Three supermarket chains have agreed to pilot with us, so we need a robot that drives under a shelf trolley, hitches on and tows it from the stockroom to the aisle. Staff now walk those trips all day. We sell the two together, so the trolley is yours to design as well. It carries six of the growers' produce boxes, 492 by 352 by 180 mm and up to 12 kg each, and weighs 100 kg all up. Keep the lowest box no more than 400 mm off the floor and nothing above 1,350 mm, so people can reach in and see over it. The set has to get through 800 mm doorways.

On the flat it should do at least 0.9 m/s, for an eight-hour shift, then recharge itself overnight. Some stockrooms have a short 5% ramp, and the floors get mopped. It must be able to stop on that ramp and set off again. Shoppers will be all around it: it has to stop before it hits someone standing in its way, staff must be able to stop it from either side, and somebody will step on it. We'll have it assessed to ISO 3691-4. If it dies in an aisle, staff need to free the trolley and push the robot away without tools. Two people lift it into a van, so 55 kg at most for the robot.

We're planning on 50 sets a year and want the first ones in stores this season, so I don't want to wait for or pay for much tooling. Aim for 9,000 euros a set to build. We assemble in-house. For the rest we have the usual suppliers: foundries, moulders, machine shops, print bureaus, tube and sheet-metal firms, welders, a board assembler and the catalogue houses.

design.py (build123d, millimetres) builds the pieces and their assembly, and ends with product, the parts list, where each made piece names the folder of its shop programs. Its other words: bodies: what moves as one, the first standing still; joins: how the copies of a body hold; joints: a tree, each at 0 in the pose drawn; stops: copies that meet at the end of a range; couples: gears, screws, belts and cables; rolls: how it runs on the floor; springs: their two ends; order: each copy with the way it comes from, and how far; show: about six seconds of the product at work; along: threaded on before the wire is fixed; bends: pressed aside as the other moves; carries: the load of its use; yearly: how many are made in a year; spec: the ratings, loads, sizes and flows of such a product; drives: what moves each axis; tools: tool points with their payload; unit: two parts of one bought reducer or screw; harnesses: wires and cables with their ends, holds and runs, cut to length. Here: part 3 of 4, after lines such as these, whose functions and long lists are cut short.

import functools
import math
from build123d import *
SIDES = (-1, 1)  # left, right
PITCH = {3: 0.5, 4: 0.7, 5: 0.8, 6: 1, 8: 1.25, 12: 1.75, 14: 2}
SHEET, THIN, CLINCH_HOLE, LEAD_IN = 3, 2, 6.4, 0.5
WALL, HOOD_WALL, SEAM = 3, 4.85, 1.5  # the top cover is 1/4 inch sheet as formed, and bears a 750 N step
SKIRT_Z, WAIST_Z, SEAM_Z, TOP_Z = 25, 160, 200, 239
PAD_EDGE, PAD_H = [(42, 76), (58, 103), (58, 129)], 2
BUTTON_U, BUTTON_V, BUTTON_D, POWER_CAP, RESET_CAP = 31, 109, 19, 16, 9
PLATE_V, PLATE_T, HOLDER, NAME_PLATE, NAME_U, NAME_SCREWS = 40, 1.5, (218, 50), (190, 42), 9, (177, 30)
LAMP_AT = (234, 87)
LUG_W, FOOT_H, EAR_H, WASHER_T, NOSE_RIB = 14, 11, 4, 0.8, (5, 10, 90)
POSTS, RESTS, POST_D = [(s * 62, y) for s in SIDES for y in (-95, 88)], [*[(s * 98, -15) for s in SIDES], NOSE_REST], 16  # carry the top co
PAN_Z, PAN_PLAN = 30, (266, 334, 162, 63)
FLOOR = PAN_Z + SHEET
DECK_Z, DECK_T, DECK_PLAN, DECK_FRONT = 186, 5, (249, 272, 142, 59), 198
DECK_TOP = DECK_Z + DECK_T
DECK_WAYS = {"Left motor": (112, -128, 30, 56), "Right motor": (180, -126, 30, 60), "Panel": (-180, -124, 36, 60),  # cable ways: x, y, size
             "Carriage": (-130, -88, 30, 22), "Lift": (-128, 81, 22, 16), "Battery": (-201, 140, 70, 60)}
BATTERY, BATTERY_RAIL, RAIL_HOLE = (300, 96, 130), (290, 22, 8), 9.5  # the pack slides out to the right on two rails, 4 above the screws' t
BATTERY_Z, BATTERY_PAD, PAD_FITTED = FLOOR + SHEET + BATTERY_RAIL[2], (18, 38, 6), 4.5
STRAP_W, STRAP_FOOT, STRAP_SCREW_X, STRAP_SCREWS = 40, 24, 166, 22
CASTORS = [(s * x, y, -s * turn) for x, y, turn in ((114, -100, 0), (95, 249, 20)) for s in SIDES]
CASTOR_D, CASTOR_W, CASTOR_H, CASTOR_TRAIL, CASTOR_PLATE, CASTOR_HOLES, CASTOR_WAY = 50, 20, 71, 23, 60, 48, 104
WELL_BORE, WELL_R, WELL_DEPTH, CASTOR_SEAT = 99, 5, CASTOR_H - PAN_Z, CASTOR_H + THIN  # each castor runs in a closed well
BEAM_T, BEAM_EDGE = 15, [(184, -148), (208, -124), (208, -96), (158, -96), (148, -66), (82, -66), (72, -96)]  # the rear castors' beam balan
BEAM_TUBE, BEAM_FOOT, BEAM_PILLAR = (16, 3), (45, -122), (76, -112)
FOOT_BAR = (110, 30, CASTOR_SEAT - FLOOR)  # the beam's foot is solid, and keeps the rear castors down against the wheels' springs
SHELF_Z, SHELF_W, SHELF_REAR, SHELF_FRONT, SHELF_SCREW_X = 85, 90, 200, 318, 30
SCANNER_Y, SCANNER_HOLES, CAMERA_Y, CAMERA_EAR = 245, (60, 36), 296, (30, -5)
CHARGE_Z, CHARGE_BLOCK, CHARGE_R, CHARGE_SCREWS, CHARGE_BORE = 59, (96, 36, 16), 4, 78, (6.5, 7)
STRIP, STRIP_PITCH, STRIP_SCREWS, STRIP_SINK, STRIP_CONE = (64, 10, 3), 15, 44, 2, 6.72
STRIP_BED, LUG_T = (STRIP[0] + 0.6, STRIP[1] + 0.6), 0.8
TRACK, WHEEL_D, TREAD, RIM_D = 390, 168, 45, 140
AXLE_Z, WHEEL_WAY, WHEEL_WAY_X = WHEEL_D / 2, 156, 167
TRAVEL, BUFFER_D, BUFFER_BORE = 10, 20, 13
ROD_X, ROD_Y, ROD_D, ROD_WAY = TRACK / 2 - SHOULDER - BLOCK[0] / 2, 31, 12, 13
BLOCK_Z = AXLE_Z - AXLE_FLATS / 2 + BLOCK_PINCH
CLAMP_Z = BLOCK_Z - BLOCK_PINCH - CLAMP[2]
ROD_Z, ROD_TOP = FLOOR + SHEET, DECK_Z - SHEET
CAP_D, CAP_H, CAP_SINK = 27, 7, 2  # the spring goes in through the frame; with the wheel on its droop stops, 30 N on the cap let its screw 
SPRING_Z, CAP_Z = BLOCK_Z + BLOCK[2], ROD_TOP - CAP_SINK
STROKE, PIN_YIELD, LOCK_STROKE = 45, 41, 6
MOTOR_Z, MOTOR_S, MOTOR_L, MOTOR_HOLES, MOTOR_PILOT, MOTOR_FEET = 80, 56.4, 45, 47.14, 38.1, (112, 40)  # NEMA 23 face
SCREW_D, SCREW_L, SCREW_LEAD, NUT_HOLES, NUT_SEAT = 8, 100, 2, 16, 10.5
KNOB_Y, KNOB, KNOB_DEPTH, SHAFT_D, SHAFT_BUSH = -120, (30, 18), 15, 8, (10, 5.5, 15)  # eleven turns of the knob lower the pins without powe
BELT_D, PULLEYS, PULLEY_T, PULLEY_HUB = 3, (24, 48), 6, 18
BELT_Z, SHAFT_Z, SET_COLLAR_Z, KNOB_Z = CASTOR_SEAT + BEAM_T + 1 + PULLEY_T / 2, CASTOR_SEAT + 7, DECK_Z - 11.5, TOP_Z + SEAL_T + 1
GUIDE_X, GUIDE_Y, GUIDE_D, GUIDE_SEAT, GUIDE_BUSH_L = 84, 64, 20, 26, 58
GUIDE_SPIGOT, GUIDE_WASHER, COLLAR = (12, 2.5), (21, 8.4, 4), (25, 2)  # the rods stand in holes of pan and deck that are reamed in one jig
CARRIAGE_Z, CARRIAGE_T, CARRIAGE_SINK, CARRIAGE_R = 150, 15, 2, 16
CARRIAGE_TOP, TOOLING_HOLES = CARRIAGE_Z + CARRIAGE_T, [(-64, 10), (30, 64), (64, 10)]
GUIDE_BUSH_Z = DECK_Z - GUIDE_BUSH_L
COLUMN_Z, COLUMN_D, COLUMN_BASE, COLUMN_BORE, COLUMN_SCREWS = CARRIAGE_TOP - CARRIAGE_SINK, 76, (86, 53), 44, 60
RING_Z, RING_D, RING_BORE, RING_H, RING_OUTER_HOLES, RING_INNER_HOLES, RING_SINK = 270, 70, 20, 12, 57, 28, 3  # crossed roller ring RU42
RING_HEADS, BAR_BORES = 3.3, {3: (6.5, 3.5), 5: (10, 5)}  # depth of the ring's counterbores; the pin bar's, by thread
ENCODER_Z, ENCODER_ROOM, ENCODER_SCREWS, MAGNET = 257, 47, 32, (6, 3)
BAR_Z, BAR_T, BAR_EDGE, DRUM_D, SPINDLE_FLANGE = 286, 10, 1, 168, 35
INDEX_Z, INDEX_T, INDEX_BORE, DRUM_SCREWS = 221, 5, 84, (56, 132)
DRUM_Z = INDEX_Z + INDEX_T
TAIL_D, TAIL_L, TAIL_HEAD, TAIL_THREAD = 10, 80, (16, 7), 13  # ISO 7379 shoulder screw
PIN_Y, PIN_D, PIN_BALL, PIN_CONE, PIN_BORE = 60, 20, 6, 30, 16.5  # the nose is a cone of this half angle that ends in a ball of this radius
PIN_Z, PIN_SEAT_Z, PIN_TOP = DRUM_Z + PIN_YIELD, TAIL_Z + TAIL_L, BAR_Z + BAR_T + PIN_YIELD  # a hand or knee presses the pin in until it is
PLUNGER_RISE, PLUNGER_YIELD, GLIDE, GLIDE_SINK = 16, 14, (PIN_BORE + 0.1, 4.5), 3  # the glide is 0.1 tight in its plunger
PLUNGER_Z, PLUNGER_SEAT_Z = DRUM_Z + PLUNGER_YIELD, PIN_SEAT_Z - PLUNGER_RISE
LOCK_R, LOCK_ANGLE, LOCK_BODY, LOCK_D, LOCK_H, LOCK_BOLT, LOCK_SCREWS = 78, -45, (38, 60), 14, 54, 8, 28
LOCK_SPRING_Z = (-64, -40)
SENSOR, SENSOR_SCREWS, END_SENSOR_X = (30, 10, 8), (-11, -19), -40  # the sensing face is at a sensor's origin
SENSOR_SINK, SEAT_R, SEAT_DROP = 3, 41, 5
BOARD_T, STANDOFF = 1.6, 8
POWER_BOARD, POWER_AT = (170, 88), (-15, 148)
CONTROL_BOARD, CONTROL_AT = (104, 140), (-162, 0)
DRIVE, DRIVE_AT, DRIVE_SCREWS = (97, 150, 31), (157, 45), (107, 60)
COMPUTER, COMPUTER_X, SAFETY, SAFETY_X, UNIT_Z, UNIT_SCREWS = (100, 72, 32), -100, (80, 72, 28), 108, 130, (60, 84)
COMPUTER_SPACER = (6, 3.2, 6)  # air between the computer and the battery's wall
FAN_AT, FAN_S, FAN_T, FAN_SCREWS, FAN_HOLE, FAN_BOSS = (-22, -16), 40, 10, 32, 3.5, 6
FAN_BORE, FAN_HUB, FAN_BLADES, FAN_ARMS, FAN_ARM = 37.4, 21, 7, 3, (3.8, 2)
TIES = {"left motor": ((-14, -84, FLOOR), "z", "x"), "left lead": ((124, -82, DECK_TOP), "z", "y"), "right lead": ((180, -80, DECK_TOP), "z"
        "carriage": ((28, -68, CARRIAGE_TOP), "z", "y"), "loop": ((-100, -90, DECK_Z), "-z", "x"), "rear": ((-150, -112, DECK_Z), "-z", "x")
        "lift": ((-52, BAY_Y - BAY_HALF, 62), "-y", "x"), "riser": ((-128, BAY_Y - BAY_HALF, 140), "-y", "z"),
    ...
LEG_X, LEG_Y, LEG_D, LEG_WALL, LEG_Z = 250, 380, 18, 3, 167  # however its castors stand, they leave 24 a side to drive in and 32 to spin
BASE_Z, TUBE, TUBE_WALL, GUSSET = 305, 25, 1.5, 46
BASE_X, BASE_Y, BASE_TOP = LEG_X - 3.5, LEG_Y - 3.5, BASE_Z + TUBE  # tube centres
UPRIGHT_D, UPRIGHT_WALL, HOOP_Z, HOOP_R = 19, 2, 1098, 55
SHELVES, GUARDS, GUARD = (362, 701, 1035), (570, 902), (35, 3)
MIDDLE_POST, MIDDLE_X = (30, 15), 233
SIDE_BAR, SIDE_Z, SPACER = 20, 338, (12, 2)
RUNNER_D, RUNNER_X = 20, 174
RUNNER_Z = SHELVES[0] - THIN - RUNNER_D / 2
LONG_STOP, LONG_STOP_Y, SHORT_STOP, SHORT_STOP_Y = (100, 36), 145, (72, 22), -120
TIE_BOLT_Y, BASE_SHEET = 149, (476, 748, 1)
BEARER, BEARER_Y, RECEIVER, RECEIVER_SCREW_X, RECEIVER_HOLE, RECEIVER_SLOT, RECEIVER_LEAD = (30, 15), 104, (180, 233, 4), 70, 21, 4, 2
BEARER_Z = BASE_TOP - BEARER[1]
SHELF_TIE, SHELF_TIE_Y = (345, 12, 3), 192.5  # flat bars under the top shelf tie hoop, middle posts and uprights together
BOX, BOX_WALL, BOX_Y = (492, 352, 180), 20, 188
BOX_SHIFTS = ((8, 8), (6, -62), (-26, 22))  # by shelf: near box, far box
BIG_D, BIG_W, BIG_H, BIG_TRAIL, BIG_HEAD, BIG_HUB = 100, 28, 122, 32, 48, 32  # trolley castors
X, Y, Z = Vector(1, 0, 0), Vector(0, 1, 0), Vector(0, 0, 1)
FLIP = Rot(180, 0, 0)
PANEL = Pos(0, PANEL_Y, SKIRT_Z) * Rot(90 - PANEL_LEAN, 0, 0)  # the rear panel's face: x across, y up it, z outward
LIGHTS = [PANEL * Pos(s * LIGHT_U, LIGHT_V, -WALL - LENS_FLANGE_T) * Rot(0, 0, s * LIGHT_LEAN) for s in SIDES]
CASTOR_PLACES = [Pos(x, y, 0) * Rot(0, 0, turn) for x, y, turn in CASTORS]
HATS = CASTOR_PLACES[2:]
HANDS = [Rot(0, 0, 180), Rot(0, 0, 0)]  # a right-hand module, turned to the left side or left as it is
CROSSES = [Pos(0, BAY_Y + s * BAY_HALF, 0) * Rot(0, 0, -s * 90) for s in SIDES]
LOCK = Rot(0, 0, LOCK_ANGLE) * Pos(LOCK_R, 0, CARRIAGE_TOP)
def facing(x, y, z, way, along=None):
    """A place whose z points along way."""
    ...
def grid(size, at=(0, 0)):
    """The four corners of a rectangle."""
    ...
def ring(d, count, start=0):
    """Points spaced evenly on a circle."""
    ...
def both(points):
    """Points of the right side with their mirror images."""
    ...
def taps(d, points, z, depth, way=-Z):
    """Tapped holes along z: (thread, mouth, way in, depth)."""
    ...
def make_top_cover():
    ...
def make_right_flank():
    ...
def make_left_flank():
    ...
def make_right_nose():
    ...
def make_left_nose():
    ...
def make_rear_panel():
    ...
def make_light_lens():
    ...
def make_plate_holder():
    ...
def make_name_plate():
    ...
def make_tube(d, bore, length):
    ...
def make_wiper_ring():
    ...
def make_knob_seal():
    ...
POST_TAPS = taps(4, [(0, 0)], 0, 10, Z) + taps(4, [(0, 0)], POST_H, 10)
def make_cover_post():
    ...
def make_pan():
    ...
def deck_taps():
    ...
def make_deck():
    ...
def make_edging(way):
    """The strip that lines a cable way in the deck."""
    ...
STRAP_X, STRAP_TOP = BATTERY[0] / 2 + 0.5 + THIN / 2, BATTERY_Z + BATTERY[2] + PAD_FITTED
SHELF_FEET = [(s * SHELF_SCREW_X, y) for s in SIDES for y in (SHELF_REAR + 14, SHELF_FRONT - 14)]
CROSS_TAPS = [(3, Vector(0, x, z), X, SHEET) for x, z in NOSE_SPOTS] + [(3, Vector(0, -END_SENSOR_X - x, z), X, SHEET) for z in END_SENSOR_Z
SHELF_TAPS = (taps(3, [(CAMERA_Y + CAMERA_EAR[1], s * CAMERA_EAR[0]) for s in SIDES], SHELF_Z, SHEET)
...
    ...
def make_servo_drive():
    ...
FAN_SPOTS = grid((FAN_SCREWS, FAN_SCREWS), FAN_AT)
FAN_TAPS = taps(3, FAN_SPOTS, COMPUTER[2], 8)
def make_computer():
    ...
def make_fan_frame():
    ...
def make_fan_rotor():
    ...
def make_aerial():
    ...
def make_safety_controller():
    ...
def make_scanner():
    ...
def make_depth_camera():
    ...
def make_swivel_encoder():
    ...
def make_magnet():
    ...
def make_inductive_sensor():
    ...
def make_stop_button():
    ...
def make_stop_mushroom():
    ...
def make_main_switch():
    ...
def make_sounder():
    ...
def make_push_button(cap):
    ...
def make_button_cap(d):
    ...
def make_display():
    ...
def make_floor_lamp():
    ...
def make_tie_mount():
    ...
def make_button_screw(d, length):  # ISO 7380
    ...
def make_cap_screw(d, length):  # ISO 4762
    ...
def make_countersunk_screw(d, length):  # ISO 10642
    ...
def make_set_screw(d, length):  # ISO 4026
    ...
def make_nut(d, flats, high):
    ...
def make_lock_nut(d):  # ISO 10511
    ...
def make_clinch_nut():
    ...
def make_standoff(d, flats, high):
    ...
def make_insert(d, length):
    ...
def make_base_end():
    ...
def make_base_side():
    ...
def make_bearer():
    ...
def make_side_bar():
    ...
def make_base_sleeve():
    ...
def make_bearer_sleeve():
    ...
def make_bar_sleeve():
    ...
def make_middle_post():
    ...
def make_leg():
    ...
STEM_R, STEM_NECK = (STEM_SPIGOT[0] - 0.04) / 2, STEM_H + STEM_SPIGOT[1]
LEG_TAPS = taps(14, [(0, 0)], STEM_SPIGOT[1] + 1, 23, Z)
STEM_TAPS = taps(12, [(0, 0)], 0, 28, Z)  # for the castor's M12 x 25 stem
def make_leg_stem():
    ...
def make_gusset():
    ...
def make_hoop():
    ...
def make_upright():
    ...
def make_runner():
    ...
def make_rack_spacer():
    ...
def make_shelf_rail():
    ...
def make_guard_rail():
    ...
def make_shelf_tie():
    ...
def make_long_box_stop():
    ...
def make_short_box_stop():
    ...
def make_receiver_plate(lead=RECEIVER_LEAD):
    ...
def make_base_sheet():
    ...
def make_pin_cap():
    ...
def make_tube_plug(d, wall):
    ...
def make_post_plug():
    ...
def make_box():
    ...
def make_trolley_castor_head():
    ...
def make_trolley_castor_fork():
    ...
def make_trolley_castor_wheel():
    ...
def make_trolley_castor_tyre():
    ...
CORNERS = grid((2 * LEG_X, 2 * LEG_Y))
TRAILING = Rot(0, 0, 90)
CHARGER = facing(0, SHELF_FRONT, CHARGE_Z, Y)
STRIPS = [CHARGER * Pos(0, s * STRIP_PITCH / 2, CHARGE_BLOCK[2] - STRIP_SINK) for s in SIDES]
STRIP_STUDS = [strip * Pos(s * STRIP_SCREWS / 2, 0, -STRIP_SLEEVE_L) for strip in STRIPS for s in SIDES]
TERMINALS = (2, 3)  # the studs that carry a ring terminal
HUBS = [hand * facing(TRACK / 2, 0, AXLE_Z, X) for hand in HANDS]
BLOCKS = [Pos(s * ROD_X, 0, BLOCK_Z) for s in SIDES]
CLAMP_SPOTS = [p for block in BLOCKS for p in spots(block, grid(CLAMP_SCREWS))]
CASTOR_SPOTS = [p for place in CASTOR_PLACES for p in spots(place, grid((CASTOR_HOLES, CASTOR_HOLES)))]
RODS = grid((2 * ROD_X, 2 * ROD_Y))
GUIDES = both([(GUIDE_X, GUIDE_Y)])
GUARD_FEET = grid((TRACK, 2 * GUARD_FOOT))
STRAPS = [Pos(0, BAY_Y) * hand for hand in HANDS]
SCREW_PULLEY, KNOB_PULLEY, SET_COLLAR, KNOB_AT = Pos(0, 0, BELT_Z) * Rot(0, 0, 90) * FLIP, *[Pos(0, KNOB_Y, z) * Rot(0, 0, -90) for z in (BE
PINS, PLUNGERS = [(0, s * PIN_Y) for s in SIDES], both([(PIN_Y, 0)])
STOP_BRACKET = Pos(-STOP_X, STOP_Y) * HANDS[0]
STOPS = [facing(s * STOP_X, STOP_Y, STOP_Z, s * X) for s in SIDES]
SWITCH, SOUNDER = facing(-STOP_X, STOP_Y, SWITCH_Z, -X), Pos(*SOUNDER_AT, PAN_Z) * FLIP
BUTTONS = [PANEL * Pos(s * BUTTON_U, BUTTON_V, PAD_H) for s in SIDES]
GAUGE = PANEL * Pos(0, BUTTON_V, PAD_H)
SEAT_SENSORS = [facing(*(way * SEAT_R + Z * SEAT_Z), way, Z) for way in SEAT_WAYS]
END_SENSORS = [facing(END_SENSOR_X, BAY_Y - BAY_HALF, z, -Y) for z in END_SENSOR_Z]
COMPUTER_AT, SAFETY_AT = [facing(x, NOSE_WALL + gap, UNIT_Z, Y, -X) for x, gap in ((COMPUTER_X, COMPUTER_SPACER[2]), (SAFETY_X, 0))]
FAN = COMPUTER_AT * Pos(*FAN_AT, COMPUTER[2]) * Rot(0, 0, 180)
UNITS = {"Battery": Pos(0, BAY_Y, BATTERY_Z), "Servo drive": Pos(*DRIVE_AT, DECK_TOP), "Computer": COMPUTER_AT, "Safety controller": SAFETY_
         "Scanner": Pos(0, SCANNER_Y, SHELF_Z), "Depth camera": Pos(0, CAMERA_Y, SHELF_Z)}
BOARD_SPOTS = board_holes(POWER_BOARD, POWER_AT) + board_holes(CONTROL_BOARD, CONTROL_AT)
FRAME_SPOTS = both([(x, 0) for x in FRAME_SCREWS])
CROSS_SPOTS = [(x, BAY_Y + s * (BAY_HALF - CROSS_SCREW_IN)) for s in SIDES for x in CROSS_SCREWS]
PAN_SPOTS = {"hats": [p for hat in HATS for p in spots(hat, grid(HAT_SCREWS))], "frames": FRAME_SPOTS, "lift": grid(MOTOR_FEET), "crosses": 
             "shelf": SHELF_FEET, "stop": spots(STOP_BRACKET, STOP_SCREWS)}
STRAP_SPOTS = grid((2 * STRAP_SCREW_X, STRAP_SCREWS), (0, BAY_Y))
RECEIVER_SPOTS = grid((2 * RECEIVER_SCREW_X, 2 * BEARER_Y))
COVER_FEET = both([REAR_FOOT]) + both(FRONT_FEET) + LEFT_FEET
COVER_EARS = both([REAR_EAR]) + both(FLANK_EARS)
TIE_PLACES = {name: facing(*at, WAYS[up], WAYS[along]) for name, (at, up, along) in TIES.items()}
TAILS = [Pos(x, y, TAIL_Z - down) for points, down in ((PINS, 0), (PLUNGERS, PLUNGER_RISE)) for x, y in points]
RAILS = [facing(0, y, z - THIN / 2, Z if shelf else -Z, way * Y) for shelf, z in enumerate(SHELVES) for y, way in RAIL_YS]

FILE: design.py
GUSSETS = [Plane(Vector(x, y, BASE_Z) + way * LEG_D / 2, way, Z.cross(way)).offset(-SHEET / 2).location for x, y in CORNERS for way in (-X * x / LEG_X, -Y * y / LEG_Y)]


def level(points, z, turn=Location()):
    """Places at one height."""
    return [Pos(x, y, z) * turn for x, y in points]


def copies(piece, places):
    return [place * piece for place in places]


if __name__ == "__main__":
    assembly = Compound(children=[
        Pos(0, 0, PAN_Z) * make_pan(),  # Pan-1
        Pos(0, 0, DECK_Z) * make_deck(),  # Deck-1
        Pos(0, 0, DECK_Z) * make_edging("Left motor"),  # Left motor edging-1
        Pos(0, 0, DECK_Z) * make_edging("Right motor"),  # Right motor edging-1
        Pos(0, 0, DECK_Z) * make_edging("Panel"),  # Panel edging-1
        Pos(0, 0, DECK_Z) * make_edging("Carriage"),  # Carriage edging-1
        Pos(0, 0, DECK_Z) * make_edging("Lift"),  # Lift edging-1
        Pos(0, 0, DECK_Z) * make_edging("Battery"),  # Battery edging-1
        *copies(make_cross_member(), CROSSES),  # Cross member
        *copies(make_clinch_nut(), level(CROSS_SPOTS, ROD_Z) + level(CROSS_SPOTS, ROD_TOP, FLIP)),  # Cross member nut
        *copies(make_button_screw(5, 10), level([p for group in PAN_SPOTS.values() for p in group], PAN_Z, FLIP)),  # Pan screw
        *copies(make_button_screw(5, 12), level(FRAME_SPOTS + CROSS_SPOTS, DECK_TOP)),  # Deck screw
        *copies(make_castor_bracket(), HATS),  # Castor bracket
        Pos(0, 0, CASTOR_SEAT) * make_castor_beam(),  # Castor beam-1
        Pos(0, BEAM_FOOT[1], FLOOR + FOOT_BAR[2] / 2) * make_beam_foot(),  # Beam foot-1
        *copies(make_button_screw(6, 55), level(both([BEAM_FOOT]), PAN_Z, FLIP)),  # Beam foot screw
        *copies(make_beam_pillar(), level(both([BEAM_PILLAR]), CASTOR_SEAT + BEAM_T)),  # Beam pillar
        *copies(make_cap_screw(6, 110), level(both([BEAM_PILLAR]), DECK_TOP)),  # Beam pillar screw
        *copies(make_castor_well(), [place * Pos(0, 0, CASTOR_H) * FLIP for place in CASTOR_PLACES]),  # Castor well
        *copies(make_castor_plate(), [place * Pos(0, 0, CASTOR_H) for place in CASTOR_PLACES]),  # Castor plate
        *copies(make_castor_fork(), [Pos(x, y, CASTOR_H) * TRAILING for x, y, _ in CASTORS]),  # Castor fork
        *copies(make_castor_wheel(), [facing(x, y - CASTOR_TRAIL, CASTOR_D / 2, X) for x, y, _ in CASTORS]),  # Castor wheel
        *copies(make_button_screw(5, 10), level(CASTOR_SPOTS, CASTOR_H - 2, FLIP)),  # Castor screw
        *copies(make_clinch_nut(), level(PAN_SPOTS["hats"], ROD_Z) + level(CASTOR_SPOTS[8:], CASTOR_SEAT + SHEET)),  # Castor nut
        *copies(make_guide_frame(), HANDS),  # Guide frame
        *copies(make_clinch_nut(), level(FRAME_SPOTS, ROD_Z) + level(FRAME_SPOTS, ROD_TOP, FLIP)),  # Guide frame nut
        *copies(make_suspension_rod(), level(RODS, ROD_Z)),  # Suspension rod
        *copies(make_button_screw(6, 16), level(RODS, FLOOR, FLIP)),  # Suspension rod screw
        *copies(make_spring_cap(), level(RODS, CAP_Z)),  # Spring cap

        *copies(make_button_screw(6, 25), level(RODS, CAP_Z + CAP_H)),  # Spring cap screw
        *copies(make_droop_stop(), level(RODS, ROD_Z)),  # Droop stop
        *copies(make_bump_stop(), level(RODS, SPRING_Z)),  # Bump stop
        *copies(make_suspension_spring(), level(RODS, SPRING_Z)),  # Suspension spring
        *copies(make_suspension_bush(), level(RODS, BLOCK_Z)),  # Suspension bush
        *copies(make_axle_block(), BLOCKS),  # Axle block
        *copies(make_clamp_plate(), level(both([(ROD_X, 0)]), CLAMP_Z)),  # Clamp plate
        *copies(make_cap_screw(5, 20), level(CLAMP_SPOTS, CLAMP_Z, FLIP)),  # Clamp screw
        *copies(make_motor_axle(), HUBS),  # Motor axle
        *copies(make_motor_stator(), HUBS),  # Motor stator
        *copies(make_motor_brake(), HUBS),  # Motor brake
        *copies(make_motor_encoder(), HUBS),  # Motor encoder
        *copies(make_motor_shell(), HUBS),  # Motor shell
        *copies(make_motor_magnets(), HUBS),  # Motor magnets
        *copies(make_motor_brake_disc(), HUBS),  # Motor brake disc
        *copies(make_motor_cover(), HUBS),  # Motor cover
        *copies(make_motor_bearing(), [hub * Pos(0, 0, z) for hub in HUBS for z in (-26, 31)]),  # Motor bearing
        *copies(make_motor_tyre(), HUBS),  # Motor tyre
        *copies(make_mudguard(), HANDS),  # Mudguard
        *copies(make_insert(4, 8), level(GUARD_FEET, FLOOR, FLIP)),  # Mudguard insert
        *copies(make_button_screw(4, 10), level(GUARD_FEET, PAN_Z, FLIP)),  # Mudguard screw
        Location() * make_lift_bracket(),  # Lift bracket-1
        Pos(0, 0, MOTOR_Z) * make_lift_motor(),  # Lift motor-1
        Pos(0, 0, MOTOR_Z) * make_lift_screw(),  # Lift screw-1
        Pos(0, 0, CARRIAGE_Z) * make_lift_nut(),  # Lift nut-1
        *copies(make_button_screw(4, 10), level(grid((MOTOR_HOLES, MOTOR_HOLES)), MOTOR_Z + SHEET)),  # Lift motor screw
        *copies(make_cap_screw(3, 10), level(ring(NUT_HOLES, 4), CARRIAGE_Z - 3.5, FLIP)),  # Flange screw
        SCREW_PULLEY * make_pulley(PULLEYS[0]),  # Small pulley-1
        KNOB_PULLEY * make_pulley(PULLEYS[1]),  # Large pulley-1
        Pos(0, 0, BELT_Z) * make_knob_belt(),  # Knob belt-1
        Pos(0, KNOB_Y, SHAFT_Z) * make_knob_shaft(),  # Knob shaft-1
        *copies(make_shaft_bush(), [Pos(0, KNOB_Y, CASTOR_SEAT + BEAM_T), Pos(0, KNOB_Y, DECK_Z) * FLIP]),  # Shaft bush
        SET_COLLAR * make_set_collar(),  # Set collar-1
        KNOB_AT * make_lowering_knob(),  # Lowering knob-1
        *copies(make_set_screw(4, 5), [hub * facing(SHAFT_D / 2 + 5, 0, PULLEY_T, X) for hub in (SCREW_PULLEY, KNOB_PULLEY, SET_COLLAR, KNOB_AT)]),  # Hub set screw
        *copies(make_lift_rod(), level(GUIDES, FLOOR - GUIDE_SPIGOT[1])),  # Lift rod
        *copies(make_tube(*GUIDE_WASHER), level(GUIDES, PAN_Z, FLIP) + level(GUIDES, DECK_TOP)),  # Lift rod washer
        *copies(make_button_screw(8, 20), level(GUIDES, PAN_Z - GUIDE_WASHER[2], FLIP) + level(GUIDES, DECK_TOP + GUIDE_WASHER[2])),  # Lift rod screw
        *copies(make_stop_collar(), level(GUIDES, FLOOR)),  # Stop collar
        Pos(0, 0, CARRIAGE_Z) * make_carriage(),  # Carriage-1
        *copies(make_guide_bush(), level(GUIDES, GUIDE_BUSH_Z)),  # Guide bush
        Pos(0, 0, COLUMN_Z) * make_column(),  # Column-1
        *copies(make_cap_screw(5, 25), level(ring(COLUMN_SCREWS, 4, 45), CARRIAGE_Z, FLIP)),  # Column screw
        Pos(0, 0, ENCODER_Z) * make_swivel_encoder(),  # Swivel encoder-1
        *copies(make_cap_screw(3, 8), level(ring(ENCODER_SCREWS, 2), ENCODER_Z + 2)),  # Encoder screw
        Pos(0, 0, RING_Z) * make_slewing_outer_ring(),  # Slewing outer ring-1
        Pos(0, 0, RING_Z) * make_slewing_inner_ring(),  # Slewing inner ring-1
        *copies(make_cap_screw(3, 16), level(ring(RING_OUTER_HOLES, 6), RING_Z + RING_H - RING_HEADS)),  # Outer ring screw
        *copies(make_cap_screw(3, 20), level(ring(RING_INNER_HOLES, 6), BAR_Z + BAR_T - BAR_BORES[3][1])),  # Inner ring screw
        LOCK * make_lock_solenoid(),  # Lock solenoid-1
        LOCK * make_lock_bolt(),  # Lock bolt-1
        LOCK * Pos(0, 0, LOCK_SPRING_Z[0]) * make_lock_spring(),  # Lock spring-1
        *copies(make_button_screw(4, 20), level(LOCK_SPOTS, CARRIAGE_TOP)),  # Solenoid screw
        *copies(make_inductive_sensor(), SEAT_SENSORS + END_SENSORS),  # Inductive sensor
        *copies(make_button_screw(3, 8), [sensor * Pos(x, 0, SENSOR[2] - SENSOR_SINK) for sensor in END_SENSORS for x in SENSOR_SCREWS]),  # Sensor screw
        *copies(make_button_screw(3, 10), [sensor * Pos(x, 0, SENSOR[2] - SENSOR_SINK) for sensor in SEAT_SENSORS for x in SENSOR_SCREWS]),  # Seat sensor screw
        Pos(0, 0, SPINDLE_Z) * make_spindle(),  # Spindle-1
        Pos(0, 0, SPINDLE_Z) * make_magnet(),  # Magnet-1
        Pos(0, 0, BAR_Z) * make_pin_bar(),  # Pin bar-1
        Pos(0, 0, DRUM_Z) * make_drum(),  # Drum-1
        Pos(0, 0, INDEX_Z) * make_index_ring(),  # Index ring-1
        *copies(make_cap_screw(5, 70), level(grid(DRUM_SCREWS), BAR_Z + BAR_T - BAR_BORES[5][1])),  # Drum screw
        *copies(make_pin_sleeve(), level(PINS + PLUNGERS, DRUM_Z)),  # Pin sleeve
        *copies(make_pin_spring(), level(PINS, DRUM_Z)),  # Pin spring
        *copies(make_coupling_pin(), level(PINS, PIN_Z)),  # Coupling pin
        *copies(make_plunger_spring(), level(PLUNGERS, DRUM_Z)),  # Plunger spring
        *copies(make_plunger(), level(PLUNGERS, PLUNGER_Z)),  # Plunger
        *copies(make_plunger_glide(), level(PLUNGERS, RECEIVER_Z - GLIDE[1])),  # Plunger glide
        *copies(make_pin_tail(), [tail * FLIP for tail in TAILS]),  # Pin tail
        *copies(make_seat_target(), [tail * Pos(0, 0, -TAIL_HEAD[1]) for tail in TAILS]),  # Seat target
        *copies(make_battery_rail(), level(CROSS_SPOTS[1::3], ROD_Z)),  # Battery rail
        *copies(make_battery_pad(), [strap * Pos(STRAP_X - STRAP_FOOT + BATTERY_PAD[0] / 2, 0, BATTERY_Z + BATTERY[2]) for strap in STRAPS]),  # Battery pad
        UNITS["Battery"] * make_battery(),  # Battery-1
        *copies(make_battery_strap(), STRAPS),  # Battery strap
        *copies(make_clinch_nut(), level(STRAP_SPOTS, PAN_Z, FLIP)),  # Pan nut
        *copies(make_button_screw(5, 8), level(STRAP_SPOTS, FLOOR + THIN)),  # Strap screw
        Rot(0, 0, 90) * make_sensor_bracket(),  # Sensor bracket-1
        UNITS["Scanner"] * make_scanner(),  # Scanner-1
        *copies(make_button_screw(4, 8), level(grid(SCANNER_HOLES, (0, SCANNER_Y)), SHELF_Z - SHEET, FLIP)),  # Scanner screw
        UNITS["Depth camera"] * make_depth_camera(),  # Depth camera-1
        *copies(make_button_screw(3, 6), level(both([(CAMERA_EAR[0], CAMERA_Y + CAMERA_EAR[1])]), SHELF_Z + 3)),  # Camera screw
        CHARGER * make_charging_block(),  # Charging block-1
        *copies(make_button_screw(3, 12), [CHARGER * Pos(s * CHARGE_SCREWS / 2, 0, CHARGE_BLOCK[2] - CHARGE_BORE[1]) for s in SIDES]),  # Charging block screw
        *copies(make_charging_strip(), STRIPS),  # Charging strip
        *copies(make_countersunk_screw(3, 25), [strip * Pos(s * STRIP_SCREWS / 2, 0, STRIP[2]) for strip in STRIPS for s in SIDES]),  # Strip screw
        *copies(make_strip_sleeve(), STRIP_STUDS),  # Strip sleeve
        *copies(make_lock_nut(3), [stud * Pos(0, 0, -LUG_T * (k in TERMINALS)) * FLIP for k, stud in enumerate(STRIP_STUDS, 1)]),  # Strip nut
        COMPUTER_AT * make_computer(),  # Computer-1
        *copies(make_aerial(), [COMPUTER_AT * facing(COMPUTER[0] / 2, y, 12, X) for y in (-10, 22)]),  # Aerial
        *copies(make_tube(*COMPUTER_SPACER), [COMPUTER_AT * Pos(*p) * FLIP for p in grid(UNIT_SCREWS)]),  # Computer spacer
        *copies(make_button_screw(3, 12), [COMPUTER_AT * Pos(*p, SHEET) for p in grid(UNIT_SCREWS)]),  # Computer screw
        FAN * make_fan_frame(),  # Fan frame-1
        FAN * make_fan_rotor(),  # Fan rotor-1
        *copies(make_button_screw(3, 16), [COMPUTER_AT * Pos(*p, COMPUTER[2] + FAN_T) for p in FAN_SPOTS]),  # Fan screw
        SAFETY_AT * make_safety_controller(),  # Safety controller-1
        *copies(make_button_screw(3, 6), [SAFETY_AT * Pos(*p, SHEET) for p in grid(UNIT_SCREWS)]),  # Nose screw
        *copies(make_clinch_nut(), level(SHELF_FEET + PAN_SPOTS["lift"] + PAN_SPOTS["stop"], ROD_Z)),  # Bracket nut
        STOP_BRACKET * make_button_bracket(),  # Button bracket-1
        *copies(make_stop_button(), STOPS),  # Stop button
        *copies(make_stop_mushroom(), STOPS),  # Stop mushroom
        *copies(make_tube(20, 16, 4), [stop * Pos(0, 0, -SHEET) * FLIP for stop in STOPS]),  # Stop button nut
        SWITCH * make_main_switch(),  # Main switch-1
        SOUNDER * make_sounder(),  # Sounder-1
        *copies(make_nut(22, 27, 4), [SWITCH, SOUNDER * Pos(0, 0, -SHEET) * FLIP]),  # Panel nut
        *copies(make_floor_lamp(), level(both([LAMP_AT]), PAN_Z, FLIP)),  # Floor lamp
        *copies(make_nut(8, 12, 2.5), level(both([LAMP_AT]), FLOOR)),  # Floor lamp nut
        UNITS["Servo drive"] * make_servo_drive(),  # Servo drive-1
        *copies(make_button_screw(4, 10), level(grid(DRIVE_SCREWS, DRIVE_AT), DECK_TOP + EAR_H)),  # Drive screw
        *copies(make_standoff(3, 5.5, STANDOFF), level(BOARD_SPOTS, DECK_TOP)),  # Board standoff
        Pos(*POWER_AT, DECK_TOP + STANDOFF) * make_power_board(),  # Power board-1
        Pos(*CONTROL_AT, DECK_TOP + STANDOFF) * make_controller_board(),  # Controller board-1
        *copies(make_button_screw(3, 6), level(BOARD_SPOTS, DECK_TOP + STANDOFF + BOARD_T)),  # Board screw
        *copies(make_tie_mount(), TIE_PLACES.values()),  # Tie mount
        *copies(make_light_board(), [light * Pos(0, 0, -BOARD_T) for light in LIGHTS]),  # Light board
        *copies(make_insert(3, 5), [light * Pos(*p) * FLIP for light in LIGHTS for p in LIGHT_HOLES]),  # Light insert
        *copies(make_button_screw(3, 6), [light * Pos(*p, -BOARD_T) * FLIP for light in LIGHTS for p in LIGHT_HOLES]),  # Light screw
        *copies(make_insert(3, 5), [PANEL * Pos(*p) for p in grid(NAME_SCREWS, (NAME_U, PLATE_V))]),  # Plate insert
        *copies(make_button_screw(3, 8), [PANEL * Pos(*p, 2 * PLATE_T) for p in grid(NAME_SCREWS, (NAME_U, PLATE_V))]),  # Plate screw
        BUTTONS[0] * make_push_button(POWER_CAP),  # Power button-1
        BUTTONS[0] * make_button_cap(POWER_CAP),  # Power button cap-1
        BUTTONS[1] * make_push_button(RESET_CAP),  # Reset button-1
        BUTTONS[1] * make_button_cap(RESET_CAP),  # Reset button cap-1
        *copies(make_nut(BUTTON_D, 22, 3), [button * Pos(0, 0, -PAD_H - WALL) * FLIP for button in BUTTONS]),  # Button nut
        GAUGE * make_display(),  # Display-1
        *copies(make_insert(4, 8), level(COVER_FEET, FLOOR, FLIP)),  # Cover insert
        *copies(make_button_screw(4, 10), level(COVER_FEET, PAN_Z, FLIP)),  # Cover foot screw
        *copies(make_button_screw(4, 10), level(COVER_EARS, DECK_TOP + EAR_H)),  # Cover ear screw
        *copies(make_cover_post(), level(POSTS + RESTS, DECK_TOP)),  # Cover post
        *copies(make_button_screw(4, 12), level(POSTS + RESTS, DECK_Z, FLIP)),  # Cover post screw
        *copies(make_tube(9, 4.3, WASHER_T), level(POSTS, TOP_Z)),  # Top cover washer
        *copies(make_button_screw(4, 12), level(POSTS, TOP_Z + WASHER_T)),  # Top cover screw
        Location() * make_top_cover(),  # Top cover-1
        Pos(0, 0, TOP_Z) * make_wiper_ring(),  # Wiper ring-1
        Pos(0, KNOB_Y, TOP_Z) * make_knob_seal(),  # Knob seal-1
        Location() * make_left_flank(),  # Left flank-1
        Location() * make_right_flank(),  # Right flank-1
        Location() * make_left_nose(),  # Left nose-1
        Location() * make_right_nose(),  # Right nose-1
        Location() * make_rear_panel(),  # Rear panel-1
        *copies(make_light_lens(), [light * Rot(0, 0, 90) for light in LIGHTS]),  # Light lens
        PANEL * Pos(0, PLATE_V) * make_plate_holder(),  # Plate holder-1
        PANEL * Pos(NAME_U, PLATE_V, PLATE_T) * make_name_plate(),  # Name plate-1
        *copies(make_base_end(), [hand * Pos(0, BASE_Y, BASE_Z + TUBE / 2) for hand in HANDS]),  # Base end
        *copies(make_base_side(), [facing(s * BASE_X, 0, BASE_Z + TUBE / 2, -s * Z, Y) for s in SIDES]),  # Base side
        *copies(make_bearer(), [Pos(0, s * BEARER_Y, BEARER_Z + BEARER[1] / 2) for s in SIDES]),  # Bearer
        Pos(0, 0, BASE_TOP) * make_base_sheet(),  # Base sheet-1
        *copies(make_pin_cap(), level(PINS, BASE_TOP + BASE_SHEET[2])),  # Pin cap
        *copies(make_leg(), level(CORNERS, LEG_Z)),  # Leg
        *copies(make_gusset(), GUSSETS),  # Gusset
        Pos(0, -BASE_Y, BASE_TOP) * make_hoop(),  # Hoop-1
        *copies(make_upright(), level(both([(BASE_X, BASE_Y)]), BASE_TOP)),  # Upright
        *copies(make_tube_plug(UPRIGHT_D, UPRIGHT_WALL), level(both([(BASE_X, BASE_Y)]), SHELVES[2])),  # Tube plug
        *copies(make_side_bar(), [facing(s * BASE_X, 0, SIDE_Z + SIDE_BAR / 2, Z, Y) for s in SIDES]),  # Side bar
        *copies(make_rack_spacer(), level(both([(BASE_X, TIE_BOLT_Y)]), BASE_TOP)),  # Rack spacer
        *copies(make_base_sleeve(), level(both([(BASE_X, TIE_BOLT_Y)]), BASE_Z)),  # Base sleeve
        *copies(make_bearer_sleeve(), level(RECEIVER_SPOTS, BEARER_Z)),  # Bearer sleeve
        *copies(make_bar_sleeve(), level(both([(BASE_X, TIE_BOLT_Y)]), SIDE_Z)),  # Bar sleeve
        *copies(make_post_plug(), level([(x, 0) for x in (-MIDDLE_X, MIDDLE_X, 0)], SHELVES[2])),  # Post plug
        *copies(make_middle_post(), [facing(x, 0, (SHELVES[2] + SIDE_Z + SIDE_BAR) / 2, Y, Z) for x in (-MIDDLE_X, MIDDLE_X, 0)]),  # Middle post
        *copies(make_shelf_rail(), RAILS),  # Shelf rail
        *copies(make_shelf_tie(), level(grid((2 * RUNNER_X, 2 * SHELF_TIE_Y)), SHELVES[2] - THIN - SHELF_TIE[2] / 2, Rot(0, 0, 90))),  # Shelf tie
        *copies(make_guard_rail(), [Pos(0, y, z) for z in GUARDS for y in (-BASE_Y, -(MIDDLE_POST[1] + GUARD[1]) / 2, BASE_Y)]),  # Guard rail
        *copies(make_runner(), [facing(s * RUNNER_X, -LEG_Y, RUNNER_Z, Y) for s in SIDES]),  # Runner
        *copies(make_tube_plug(RUNNER_D, TUBE_WALL), [facing(s * RUNNER_X, k * LEG_Y, RUNNER_Z, k * Y) for s in SIDES for k in SIDES]),  # Runner plug
        *copies(make_long_box_stop(), [facing(s * (BASE_X + SIDE_BAR / 2), LONG_STOP_Y, SIDE_Z + 6, s * X, s * Y) for s in SIDES]),  # Long box stop
        *copies(make_short_box_stop(), [facing(s * (BASE_X + SIDE_BAR / 2), SHORT_STOP_Y, SIDE_Z + 6, s * X, s * Y) for s in SIDES]),  # Short box stop
        Pos(0, 0, RECEIVER_Z) * make_receiver_plate(),  # Receiver plate-1
        *copies(make_leg_stem(), level(CORNERS, BIG_H)),  # Leg stem
        *copies(make_trolley_castor_head(), level(CORNERS, BIG_H)),  # Trolley castor head
        *copies(make_trolley_castor_fork(), level(CORNERS, BIG_H, TRAILING)),  # Trolley castor fork
        *copies(make_trolley_castor_wheel(), [facing(x, y - BIG_TRAIL, BIG_D / 2, X) for x, y in CORNERS]),  # Trolley castor wheel
        *copies(make_trolley_castor_tyre(), [facing(x, y - BIG_TRAIL, BIG_D / 2, X) for x, y in CORNERS]),  # Trolley castor tyre
        *copies(make_box(), [Pos(x, s * BOX_Y, z) for z, shifts in zip(SHELVES, BOX_SHIFTS) for s, x in zip(SIDES, shifts)]),  # Box
        *copies(make_button_screw(6, 30), level(RECEIVER_SPOTS, RECEIVER_Z, FLIP)),  # Receiver screw
        *copies(make_lock_nut(6), level(RECEIVER_SPOTS, BASE_TOP + BASE_SHEET[2])),  # Receiver nut
        *copies(make_button_screw(6, 65), level(both([(BASE_X, TIE_BOLT_Y)]), SIDE_Z + SIDE_BAR)),  # Rack screw
        *copies(make_lock_nut(6), level(both([(BASE_X, TIE_BOLT_Y)]), BASE_Z, FLIP)),  # Rack nut
    ])


def made(name, material, finish, holes=(), **more):
    return {name: {"folder": name.lower().replace(" ", "_"), "material": material, "finish": finish, **threads(holes), **more}}


def bought(what, material, finish, grams, **more):
    return {"bought": what, "material": material, "finish": finish, "grams": grams, **more}


def threads(holes=(), *others):
    listed = [{"male": False, "d": d, "pitch": PITCH[d], "from": list(mouth), "to": list(mouth + way * depth)} for d, mouth, way, depth in holes] + list(others)
    return {"threads": listed} if listed else {}


def thread(d, pitch, z0, z1, male=True):
    return {"male": male, "d": d, "pitch": pitch, "from": [0, 0, z0], "to": [0, 0, z1]}


def each(name, count, first=1):
    return [f"{name}-{k}" for k in range(first, first + count)]


def share(name, count, k):
    """The copies that belong to the k-th of several like modules."""
    return each(name, count, count * (k - 1) + 1)


def put(names, way=Z, travel=40):
    return {"put": [names] if isinstance(names, str) else names, "from": list(way), "travel": travel}


def group(name, first, *steps):
    return {"group": name, "steps": [{"put": [first] if isinstance(first, str) else first}, *steps]}


def point(place, x=0, y=0, z=0):
    return [round(v, 2) for v in (place * Pos(x, y, z)).position]


STRONG_STEEL = "structural steel S355"
SOFT_ALU, ALU, STEEL, STAINLESS, BRONZE, ACETAL = "aluminium 5052-H32", "aluminium 6061-T6", "mild steel S235", "stainless steel 304", "phosphor bronze", "acetal (POM)"
YELLOW, PURPLE, BLACK, AQUA = "#d8a510", "#382060", "#1c1b1a paint", "#30f0dc plastic"
HUB_MOTOR = "brushless hub servo motor 168 mm, 36 V 350 W, with 4096-count encoder and 8 N m spring-applied brake 36 V 8 W"
LIFT_MOTOR = "lead screw stepper motor 23 x 45, 1.5 A, 0.8 N m, Tr8 x 2, 100 long"
SMALL_CASTOR = "apparatus swivel castor 50 x 20, non-marking, plate 60 x 60, 40 kg"
BIG_CASTOR = "apparatus swivel castor 100 x 28, threaded stem M12 x 25, 80 kg"
SLEWING_RING = "bolted crossed roller bearing 20 x 70 x 12, static 8.35 kN"
LOCK_UNIT = "solenoid locking bolt 24 V, 40 W to pull and 4 W to hold, spring-extended, bolt 8, stroke 6, side load 1000 N, with two end contacts"
STOP_UNIT = "compact emergency stop switch, 16 mm hole, 30 mm mushroom, 2 NC, with leads"
POWER_UNIT, RESET_UNIT = "black anodised push switch 19 mm, momentary, blue lamp 5 V, 2 A", "black anodised push switch 19 mm, momentary, 2 A"
COMPUTER_UNIT, FAN_UNIT = "navigation computer 12 V 25 W with CAN, dual-band wireless, heat sink and fan socket", "axial fan 40 x 40 x 10, 12 V, 11 m3/h"
PANEL_OUT = Plane(PANEL).z_dir

pieces = {
    **made("Top cover", "ABS", f"{YELLOW} plastic"),
    **made("Wiper ring", "rubber NBR", "black rubber"),
    **made("Knob seal", "rubber NBR", "black rubber"),
    **made("Cover post", ALU, "aluminium", POST_TAPS),
    **made("Left flank", "PA12", f"{PURPLE} paint"),
    **made("Right flank", "PA12", f"{PURPLE} paint"),
    **made("Left nose", "PA12", f"{YELLOW} paint"),
    **made("Right nose", "PA12", f"{YELLOW} paint"),
    **made("Rear panel", "PA12", f"{YELLOW} paint"),
    **made("Light lens", "PC", AQUA),
    **made("Plate holder", SOFT_ALU, "#3a2038 paint"),
    **made("Name plate", SOFT_ALU, "#1a1450 paint"),
    **made("Pan", STRONG_STEEL, "zinc steel"),  # the chassis is steel: the robot's own weight gives the tyres their grip
    **made("Deck", STEEL, "zinc steel", deck_taps()),
    **made("Cross member", STEEL, "zinc steel", CROSS_TAPS),
    **made("Guide frame", STEEL, "zinc steel"),
    **made("Castor bracket", STEEL, "zinc steel"),
    **made("Castor beam", STEEL, "zinc steel", beam_taps()),
    **made("Beam foot", STEEL, "zinc steel"),
    **made("Beam pillar", STEEL, "zinc steel"),
    **made("Castor well", SOFT_ALU, "aluminium"),
    **made("Mudguard", "PA12", "black plastic"),
    **made("Lift bracket", STEEL, "zinc steel"),
    **made("Battery strap", STEEL, "zinc steel"),
    **made("Button bracket", STRONG_STEEL, "zinc steel"),
    **made("Sensor bracket", STEEL, "zinc steel", SHELF_TAPS),
    **made("Battery pad", "foam", "black rubber"),
    **made("Battery rail", "ABS", "black plastic"),
    **made("Strip sleeve", "brass C360", "brass"),
    **made("Charging block", ACETAL, "black plastic"),
    **made("Charging strip", "copper", "nickel"),
    **made("Axle block", ALU, "aluminium", BLOCK_TAPS),
    **made("Clamp plate", STRONG_STEEL, "zinc steel"),
    **made("Suspension rod", "hardened shaft steel", "ground steel", ROD_TAPS),
    **made("Spring cap", "stainless steel 303", "stainless steel"),
    **made("Suspension spring", "spring steel", "blackened steel"),
    **made("Droop stop", "rubber NR", "black rubber"),
    **made("Bump stop", "rubber NR", "black rubber"),
    **made("Lift rod", "stainless steel 303", "ground steel", GUIDE_TAPS),
    **made("Guide bush", BRONZE, "bronze"),
    **made("Stop collar", ALU, "aluminium"),
    **made("Knob shaft", "stainless steel 303", "stainless steel"),
    **made("Carriage", ALU, "aluminium", CARRIAGE_TAPS),

    **made("Column", ALU, "aluminium", COLUMN_TAPS + ENCODER_TAPS + SEAT_TAPS),
    **made("Spindle", ALU, "aluminium"),
    **made("Pin bar", ALU, "aluminium"),
    **made("Drum", "PA12", "black plastic"),
    **made("Index ring", STAINLESS, "stainless steel", INDEX_TAPS),
    **made("Pin sleeve", BRONZE, "bronze"),
    **made("Coupling pin", "stainless steel 303", "stainless steel", PIN_TAPS),
    **made("Plunger", "stainless steel 303", "stainless steel", PLUNGER_TAPS),
    **made("Plunger glide", ACETAL, "white plastic"),
    **made("Seat target", STEEL, "zinc steel"),
    **made("Plunger spring", "spring steel", "blackened steel"),
    **made("Pin spring", "spring steel", "blackened steel"),
    **made("Power board", "FR4", "green"),
    **made("Controller board", "FR4", "green"),
    **made("Light board", "FR4", "white"),
    **{key: entry for name in ("Base end", "Base side", "Bearer", "Base sheet", "Gusset", "Side bar", "Rack spacer", "Middle post", "Shelf rail", "Guard rail",
                               "Runner", "Long box stop", "Short box stop", "Base sleeve", "Bar sleeve", "Bearer sleeve", "Pin cap", "Shelf tie") for key, entry in made(name, STEEL, BLACK).items()},
    **made("Hoop", STRONG_STEEL, BLACK),
    **made("Upright", STRONG_STEEL, BLACK),
    **made("Leg", STRONG_STEEL, BLACK, LEG_TAPS),
    **made("Leg stem", "steel C45", "zinc steel", **threads(STEM_TAPS, thread(14, 2, STEM_NECK + 4, STEM_NECK + 20))),
    **made("Receiver plate", STEEL, "zinc steel"),
    "Motor axle": bought(HUB_MOTOR, "steel", "steel", 170),
    "Motor stator": bought(HUB_MOTOR, "laminated steel", "copper", 1350),
    "Motor brake": bought(HUB_MOTOR, "steel", "blackened steel", 450),
    "Motor encoder": bought(HUB_MOTOR, "FR4", "green plastic", 20),
    "Motor shell": bought(HUB_MOTOR, "aluminium", "aluminium", 450),
    "Motor magnets": bought(HUB_MOTOR, "steel", "nickel", 380),
    "Motor brake disc": bought(HUB_MOTOR, "steel", "steel", 110),
    "Motor cover": bought(HUB_MOTOR, "aluminium", "aluminium", 170),
    "Motor bearing": bought(HUB_MOTOR, "bearing steel", "ground steel", 40),
    "Motor tyre": bought(HUB_MOTOR, "rubber", "dark grey rubber", 320),
    "Castor plate": bought(SMALL_CASTOR, "zinc steel", "zinc steel", 86),
    "Castor fork": bought(SMALL_CASTOR, "zinc steel", "zinc steel", 93),
    "Castor wheel": bought(SMALL_CASTOR, "rubber", "grey", 33),
    "Lift motor": bought(LIFT_MOTOR, "laminated steel", "black paint", 520, **threads(LIFT_MOTOR_TAPS)),
    "Lift screw": bought(LIFT_MOTOR, STAINLESS, "rolled steel", 85),
    "Lift nut": bought(LIFT_MOTOR, "brass", "brass", 14),
    "Small pulley": bought("round belt pulley 24, for 3 mm belt, bore 8", "aluminium", "aluminium", 9, **threads(PULLEY_TAPS)),
    "Large pulley": bought("round belt pulley 48, for 3 mm belt, bore 8", "aluminium", "aluminium", 32, **threads(PULLEY_TAPS)),
    "Knob belt": bought("endless polyurethane round belt 3 x 325, stretched to 356", "rubber", "green plastic", 3, flexible=True),
    "Shaft bush": bought("flanged plain bush 8 x 10 x 5.5, flange 15, plastic", "pa6", "dark grey plastic", 0.4),
    "Lift rod washer": bought("heavy washer 8.4 x 21 x 4, DIN 7349", "steel", "zinc steel", 9),
    "Set collar": bought("set collar 8 x 16 x 8, DIN 705", "steel", "zinc steel", 9, **threads(SET_COLLAR_TAPS)),
    "Lowering knob": bought("control knob 30 x 18, 8 mm shaft, aluminium", "aluminium", "black paint", 30, **threads(KNOB_TAPS)),
    "Suspension bush": bought("linear ball bush 12 x 21 x 57, long, 657 N", "bearing steel", "ground steel", 80),
    "Pin tail": bought("shoulder screw 10 x 80, M8, ISO 7379, 12.9", "steel", "blackened steel", 64, **threads((), thread(8, 1.25, -TAIL_L - TAIL_THREAD, -TAIL_L))),
    "Slewing outer ring": bought(SLEWING_RING, "bearing steel", "ground steel", 205),
    "Slewing inner ring": bought(SLEWING_RING, "bearing steel", "ground steel", 85, **threads(RING_TAPS)),
    "Lock solenoid": bought(LOCK_UNIT, "steel", "zinc steel", 420, **threads(LOCK_TAPS)),
    "Lock bolt": bought(LOCK_UNIT, "steel", "ground steel", 78),
    "Lock spring": bought(LOCK_UNIT, "spring steel", "steel", 1),
    "Magnet": bought("ring magnet 6 x 2 x 3, magnetised across, neodymium", "neodymium magnet", "nickel", 0.57),
    "Swivel encoder": bought("absolute magnetic angle sensor module, 12 bit, 5 V, PWM output", "aluminium", "black plastic", 12),
    "Inductive sensor": bought("flat inductive proximity sensor 30 x 10 x 8, flush, 2 mm on all metals, PNP normally open, 10 to 30 V", "pbt", "orange plastic", 6),
    "Battery": bought("lithium-ion battery pack 36 V 30 Ah (10S6P of 21700 cells) with BMS protection, thermistor and CAN", "aluminium", "blue paint", 5600),
    "Scanner": bought("safety laser scanner 24 V 6 W, PL d, 3 m, eight switched field sets, 80 x 80 x 92", "aluminium", "black paint", 800, **threads(SCANNER_TAPS)),
    "Depth camera": bought("stereo depth camera, USB 5 V 2 W, 90 x 25 x 25", "aluminium", "dark grey paint", 75),
    "Computer": bought(COMPUTER_UNIT, "aluminium", "dark grey paint", 450, **threads(FAN_TAPS)),
    "Aerial": bought(COMPUTER_UNIT, "ABS", "black plastic", 4),
    "Computer spacer": bought("aluminium round spacer M3 x 6, plain, outside 6", "aluminium", "aluminium", 0.3),
    "Fan frame": bought(FAN_UNIT, "pbt", "black plastic", 9.9),
    "Fan rotor": bought(FAN_UNIT, "pbt", "black plastic", 6.8),
    "Safety controller": bought("safety controller 24 V 3 W, two-channel, PL d, with speed monitor for two encoders and two Hall signals, and CAN", "PC", "#e8c800 plastic", 200),
    "Servo drive": bought("dual hub motor servo drive 24 to 48 V, 2 x 15 A, separate 24 V logic supply, CAN, two-channel safe torque off, RS-422 encoder outputs, Hall and brake terminals looped through",
                          "aluminium", "black paint", 480),
    "Stop button": bought(STOP_UNIT, "pa6", "black plastic", 10, **threads((), thread(16, 1, -9.5, -0.5))),
    "Stop mushroom": bought(STOP_UNIT, "pa6", "red plastic", 6),
    "Stop button nut": bought("fixing ring M16 x 1", "pa6", "grey plastic", 1.5, **threads((), thread(16, 1, 0, 4, False))),
    "Main switch": bought("rotary battery isolator switch 48 V 50 A, 22 mm, three positions, auxiliary contact in the third", "pa6", "red plastic", 45, **threads((), thread(22, 1, 0, 6))),
    "Sounder": bought("sealed panel sounder 24 V 0.5 W, 22 mm", "ABS", "black plastic", 20, **threads((), thread(22, 1, -26, 0))),
    "Panel nut": bought("panel nut M22 x 1", "pa6", "black plastic", 2, **threads((), thread(22, 1, 0, 4, False))),
    "Floor lamp": bought("LED signal lamp 8 mm, green, 24 V 0.3 W", "PC", AQUA, 4, **threads((), thread(8, 0.75, -18, 0))),
    "Floor lamp nut": bought("panel nut M8 x 0.75", "brass", "nickel", 1, **threads((), thread(8, 0.75, 0, 2.5, False))),
    "Power button": bought(POWER_UNIT, "aluminium", "black paint", 22, **threads((), thread(BUTTON_D, 1, -16, 0))),
    "Power button cap": bought(POWER_UNIT, "PC", "#2f8cff plastic", 1),
    "Reset button": bought(RESET_UNIT, "aluminium", "black paint", 22, **threads((), thread(BUTTON_D, 1, -16, 0))),
    "Reset button cap": bought(RESET_UNIT, STAINLESS, "stainless steel", 2),
    "Button nut": bought("panel nut M19 x 1", "brass", "nickel", 4, **threads((), thread(BUTTON_D, 1, 0, 3, False))),
    "Display": bought("OLED status display 31 x 16, I2C, 5 V 0.1 W", "ABS", "black plastic", 6),
    **{f"{way} edging": bought("nylon grommet edging, cut to length", "pa6", "black plastic", 1) for way in DECK_WAYS},
    "Tie mount": bought("self-adhesive cable tie mount 13 x 13", "pa6", "black plastic", 0.5),
    "Board standoff": bought("brass pillar M3 x 8 with 4.5 mm stud", "brass", "nickel", 1.6, **threads(taps(3, [(0, 0)], STANDOFF, 6), thread(3, 0.5, -4.5, 0))),
    "Trolley castor head": bought(BIG_CASTOR, "zinc steel", "zinc steel", 100, **threads((), thread(12, 1.75, 0, 25))),
    "Trolley castor fork": bought(BIG_CASTOR, "zinc steel", "zinc steel", 190),
    "Trolley castor wheel": bought(BIG_CASTOR, "PP", "#77756f plastic", 90),
    "Trolley castor tyre": bought(BIG_CASTOR, "rubber", "#37332d plastic", 100),
    "Tube plug": bought("ribbed tube plug 19", "HDPE", "black plastic", 2),
    "Runner plug": bought("ribbed tube plug 20", "HDPE", "black plastic", 2),
    "Post plug": bought("ribbed tube plug 30 x 15", "HDPE", "black plastic", 2),
    "Box": bought("EPS produce box 492 x 352 x 180", "PS", "white plastic", 260, prop=True),
    **{name: {"bought": size} for size, names in {
        "ISO7380 M3x6": ["Camera screw", "Board screw", "Light screw", "Nose screw"], "ISO7380 M3x8": ["Plate screw", "Sensor screw"], "ISO7380 M3x10": ["Seat sensor screw"],
        "ISO7380 M3x12": ["Charging block screw", "Computer screw"], "ISO7380 M3x16": ["Fan screw"], "ISO7380 M5x8": ["Strap screw"], "ISO7089 M4": ["Top cover washer"], "ISO7380 M4x8": ["Scanner screw"],
        "ISO7380 M4x10": ["Drive screw", "Cover foot screw", "Cover ear screw", "Mudguard screw", "Lift motor screw"], "ISO7380 M4x12": ["Top cover screw", "Cover post screw"],
        "ISO7380 M4x20": ["Solenoid screw"], "ISO7380 M5x10": ["Pan screw", "Castor screw"], "ISO7380 M5x12": ["Deck screw"], "ISO7380 M6x16": ["Suspension rod screw"],
        "ISO7380 M6x25": ["Spring cap screw"], "ISO7380 M6x30": ["Receiver screw"], "ISO7380 M6x55": ["Beam foot screw"], "ISO7380 M6x65": ["Rack screw"], "ISO7380 M8x20": ["Lift rod screw"],
        "ISO4762 M3x8": ["Encoder screw"], "ISO4762 M3x10": ["Flange screw"], "ISO4762 M3x16": ["Outer ring screw"], "ISO4762 M3x20": ["Inner ring screw"],
        "ISO4762 M5x20": ["Clamp screw"], "ISO4762 M5x25": ["Column screw"], "ISO4762 M5x70": ["Drum screw"], "ISO4762 M6x110": ["Beam pillar screw"],
        "ISO10642 M3x25": ["Strip screw"], "ISO10511 M3": ["Strip nut"], "ISO4026 M4x5": ["Hub set screw"], "ISO7040 M6": ["Receiver nut", "Rack nut"],
        "CLINCH M5": ["Cross member nut", "Guide frame nut", "Bracket nut", "Castor nut", "Pan nut"], "INSERT M3x5": ["Light insert", "Plate insert"], "INSERT M4x8": ["Cover insert", "Mudguard insert"]
    }.items() for name in names},
}

SIDE_NAMES = {1: "left", 2: "right"}
TIE = {name: f"Tie mount-{k}" for k, name in enumerate(TIES, 1)}
TIE_ON = {"Pan-1": ["left motor", "left stop", "middle stop", "right stop", "corner", "charge"], "Carriage-1": ["carriage"], "Cross member-1": ["lift", "riser"],
          "Cross member-2": ["nose"], "Deck-1": ["left lead", "right lead", "battery", "release", "loop", "rear", "left panel", "right panel"]}
PAN_SCREWS, count = {}, 1
for key, points in PAN_SPOTS.items():
    PAN_SCREWS[key], count = each("Pan screw", len(points), count), count + len(points)

FRAME_PIECES = {"Base end": 2, "Base side": 2, "Bearer": 2, "Base sheet": 1, "Leg": 4, "Gusset": 8, "Hoop": 1, "Upright": 2, "Side bar": 2, "Rack spacer": 2, "Middle post": 3,
                "Shelf rail": 12, "Guard rail": 6, "Runner": 2, "Long box stop": 2, "Short box stop": 2, "Tube plug": 2, "Receiver plate": 1, "Receiver screw": 4, "Receiver nut": 4,
                "Rack screw": 2, "Rack nut": 2, "Leg stem": 4, "Trolley castor head": 4, "Box": 6, "Base sleeve": 2, "Bar sleeve": 2, "Post plug": 3, "Runner plug": 4,
                "Bearer sleeve": 4, "Pin cap": 2, "Shelf tie": 4}
STATORS = {k: [f"Motor {part}-{k}" for part in ("axle", "stator", "brake", "encoder")] for k in SIDE_NAMES}
ROTORS = {k: [f"Motor {part}-{k}" for part in ("shell", "magnets", "brake disc", "cover", "tyre")] + share("Motor bearing", 2, k) for k in SIDE_NAMES}

bodies = {
    "chassis": ["Pan-1"],
    "lift screw": ["Lift screw-1", "Small pulley-1", "Hub set screw-1"],
    "knob": ["Knob shaft-1", "Large pulley-1", "Set collar-1", "Lowering knob-1", *each("Hub set screw", 3, 2)],
    "carriage": ["Carriage-1", "Lift nut-1", "Column-1", "Swivel encoder-1", "Slewing outer ring-1", "Lock solenoid-1", "Lock spring-1", TIE["carriage"], *each("Flange screw", 4), *each("Guide bush", 2),
                 *each("Column screw", 4), *each("Encoder screw", 2), *each("Outer ring screw", 6), *each("Solenoid screw", 2), *each("Inductive sensor", 4), *each("Seat sensor screw", 8)],
    "lock bolt": ["Lock bolt-1"],
    "fan": ["Fan rotor-1"],
    "head": ["Pin bar-1", "Spindle-1", "Magnet-1", "Slewing inner ring-1", "Drum-1", "Index ring-1", *each("Inner ring screw", 6), *each("Drum screw", 4), *each("Pin sleeve", 4), *each("Pin spring", 2),
             *each("Plunger spring", 2)],
    "trolley": [copy for name, count in FRAME_PIECES.items() for copy in each(name, count)],
}
joints = [
    {"name": "lift", "type": "slide", "on": "chassis", "moves": "carriage", "at": [GUIDE_X, GUIDE_Y, CARRIAGE_Z], "axis": [0, 0, 1], "range": [-STROKE, 0], "after": {"hitch": STROKE}},
    {"name": "lift screw", "type": "hinge", "on": "chassis", "moves": "lift screw", "at": [0, 0, MOTOR_Z], "axis": [0, 0, 1]},
    {"name": "knob", "type": "hinge", "on": "chassis", "moves": "knob", "at": [0, KNOB_Y, DECK_Z], "axis": [0, 0, 1]},
    {"name": "lock", "type": "slide", "on": "carriage", "moves": "lock bolt", "at": point(LOCK, z=LOCK_H), "axis": [0, 0, 1], "range": [-LOCK_STROKE, 0]},
    {"name": "swivel", "type": "hinge", "on": "carriage", "moves": "head", "at": [0, 0, RING_Z], "axis": [0, 0, 1], "after": {"lock": -LOCK_STROKE}, "holds_by": ["Lock bolt-1", "Index ring-1"]},
    {"name": "hitch", "type": "slide", "on": "head", "moves": "trolley", "at": [0, PIN_Y, BEARER_Z], "axis": [0, 0, 1], "range": [0, STROKE], "comes_out": True},
    {"name": "fan", "type": "hinge", "on": "chassis", "moves": "fan", "at": point(FAN, z=FAN_ARM[1]), "axis": [0, 1, 0]},
]
stops = [{"joint": "lift", "at": -STROKE, "between": ["Guide bush-1", "Stop collar-1"]}, {"joint": "lift", "at": 0, "between": ["Guide bush-1", "Deck-1"]}]
springs = [{"copy": "Lock spring-1", "from": ["carriage", point(LOCK, z=LOCK_SPRING_Z[0])], "to": ["lock bolt", point(LOCK, z=LOCK_SPRING_Z[1])]}]
wheels = []
for k, side in SIDE_NAMES.items():
    s = SIDES[k - 1]
    bodies[f"{side} axle"] = [f"Axle block-{k}", f"Clamp plate-{k}", *share("Clamp screw", 4, k), *share("Suspension bush", 2, k), *share("Bump stop", 2, k), *STATORS[k]]
    bodies[f"{side} wheel"] = ROTORS[k]
    bodies[f"pin {k}"] = [f"Coupling pin-{k}", f"Pin tail-{k}", f"Seat target-{k}"]
    bodies[f"plunger {k}"] = [f"Plunger-{k}", f"Plunger glide-{k}", f"Pin tail-{k + 2}", f"Seat target-{k + 2}"]
    joints += [{"name": f"{side} suspension", "type": "slide", "on": "chassis", "moves": f"{side} axle", "at": [s * ROD_X, ROD_Y, AXLE_Z], "axis": [0, 0, 1], "range": [-TRAVEL, TRAVEL]},
               {"name": f"{side} wheel", "type": "hinge", "on": f"{side} axle", "moves": f"{side} wheel", "at": [s * TRACK / 2, 0, AXLE_Z], "axis": [1, 0, 0]},
               {"name": f"pin {k}", "type": "slide", "on": "head", "moves": f"pin {k}", "at": [0, s * PIN_Y, BAR_Z], "axis": [0, 0, 1], "range": [-PIN_YIELD, 0]},
               {"name": f"plunger {k}", "type": "slide", "on": "head", "moves": f"plunger {k}", "at": [s * PIN_Y, 0, BAR_Z], "axis": [0, 0, 1], "range": [-PLUNGER_YIELD, PLUNGER_RISE],
                "after": {"hitch": STROKE}}]
    stops += [{"joint": f"{side} suspension", "at": -TRAVEL, "between": [f"Clamp plate-{k}", f"Droop stop-{2 * k}"]},
              {"joint": f"{side} suspension", "at": TRAVEL, "between": [f"Bump stop-{2 * k}", f"Spring cap-{2 * k}"]},
              {"joint": f"pin {k}", "at": 0, "between": [f"Seat target-{k}", "Index ring-1"]},
              {"joint": f"pin {k}", "at": -PIN_YIELD, "between": [f"Coupling pin-{k}", "Index ring-1"]},
              {"joint": f"plunger {k}", "at": PLUNGER_RISE, "between": [f"Seat target-{k + 2}", "Index ring-1"]},
              {"joint": f"plunger {k}", "at": -PLUNGER_YIELD, "between": [f"Plunger-{k}", "Index ring-1"]}]
    springs += [{"copy": f"Suspension spring-{n}", "from": [f"{side} axle", [*RODS[n - 1], SPRING_Z]], "to": ["chassis", [*RODS[n - 1], CAP_Z]]} for n in (2 * k - 1, 2 * k)]
    springs += [{"copy": f"Pin spring-{k}", "from": ["head", [0, s * PIN_Y, DRUM_Z]], "to": [f"pin {k}", [0, s * PIN_Y, PIN_SEAT_Z]]},
                {"copy": f"Plunger spring-{k}", "from": ["head", [s * PIN_Y, 0, DRUM_Z]], "to": [f"plunger {k}", [s * PIN_Y, 0, PLUNGER_SEAT_Z]]}]
    wheels += [[f"{side} wheel", f"Motor tyre-{k}"]]
for kind, on, places, high, d, trail, rolling in (("Castor", "chassis", CASTORS, CASTOR_H, CASTOR_D, CASTOR_TRAIL, ["wheel"]), ("Trolley castor", "trolley", CORNERS, BIG_H, BIG_D, BIG_TRAIL, ["wheel", "tyre"])):
    for k, (x, y, *_) in enumerate(places, 1):
        fork, wheel = f"{kind.lower()} {k}", f"{kind.lower()} wheel {k}"
        bodies[fork], bodies[wheel] = [f"{kind} fork-{k}"], [f"{kind} {part}-{k}" for part in rolling]
        joints += [{"name": fork, "type": "hinge", "on": on, "moves": fork, "at": [x, y, high - 10], "axis": [0, 0, 1]},
                   {"name": wheel, "type": "hinge", "on": fork, "moves": wheel, "at": [x, y - trail, d / 2], "axis": [1, 0, 0]}]
        wheels += [[wheel, bodies[wheel][-1]]]
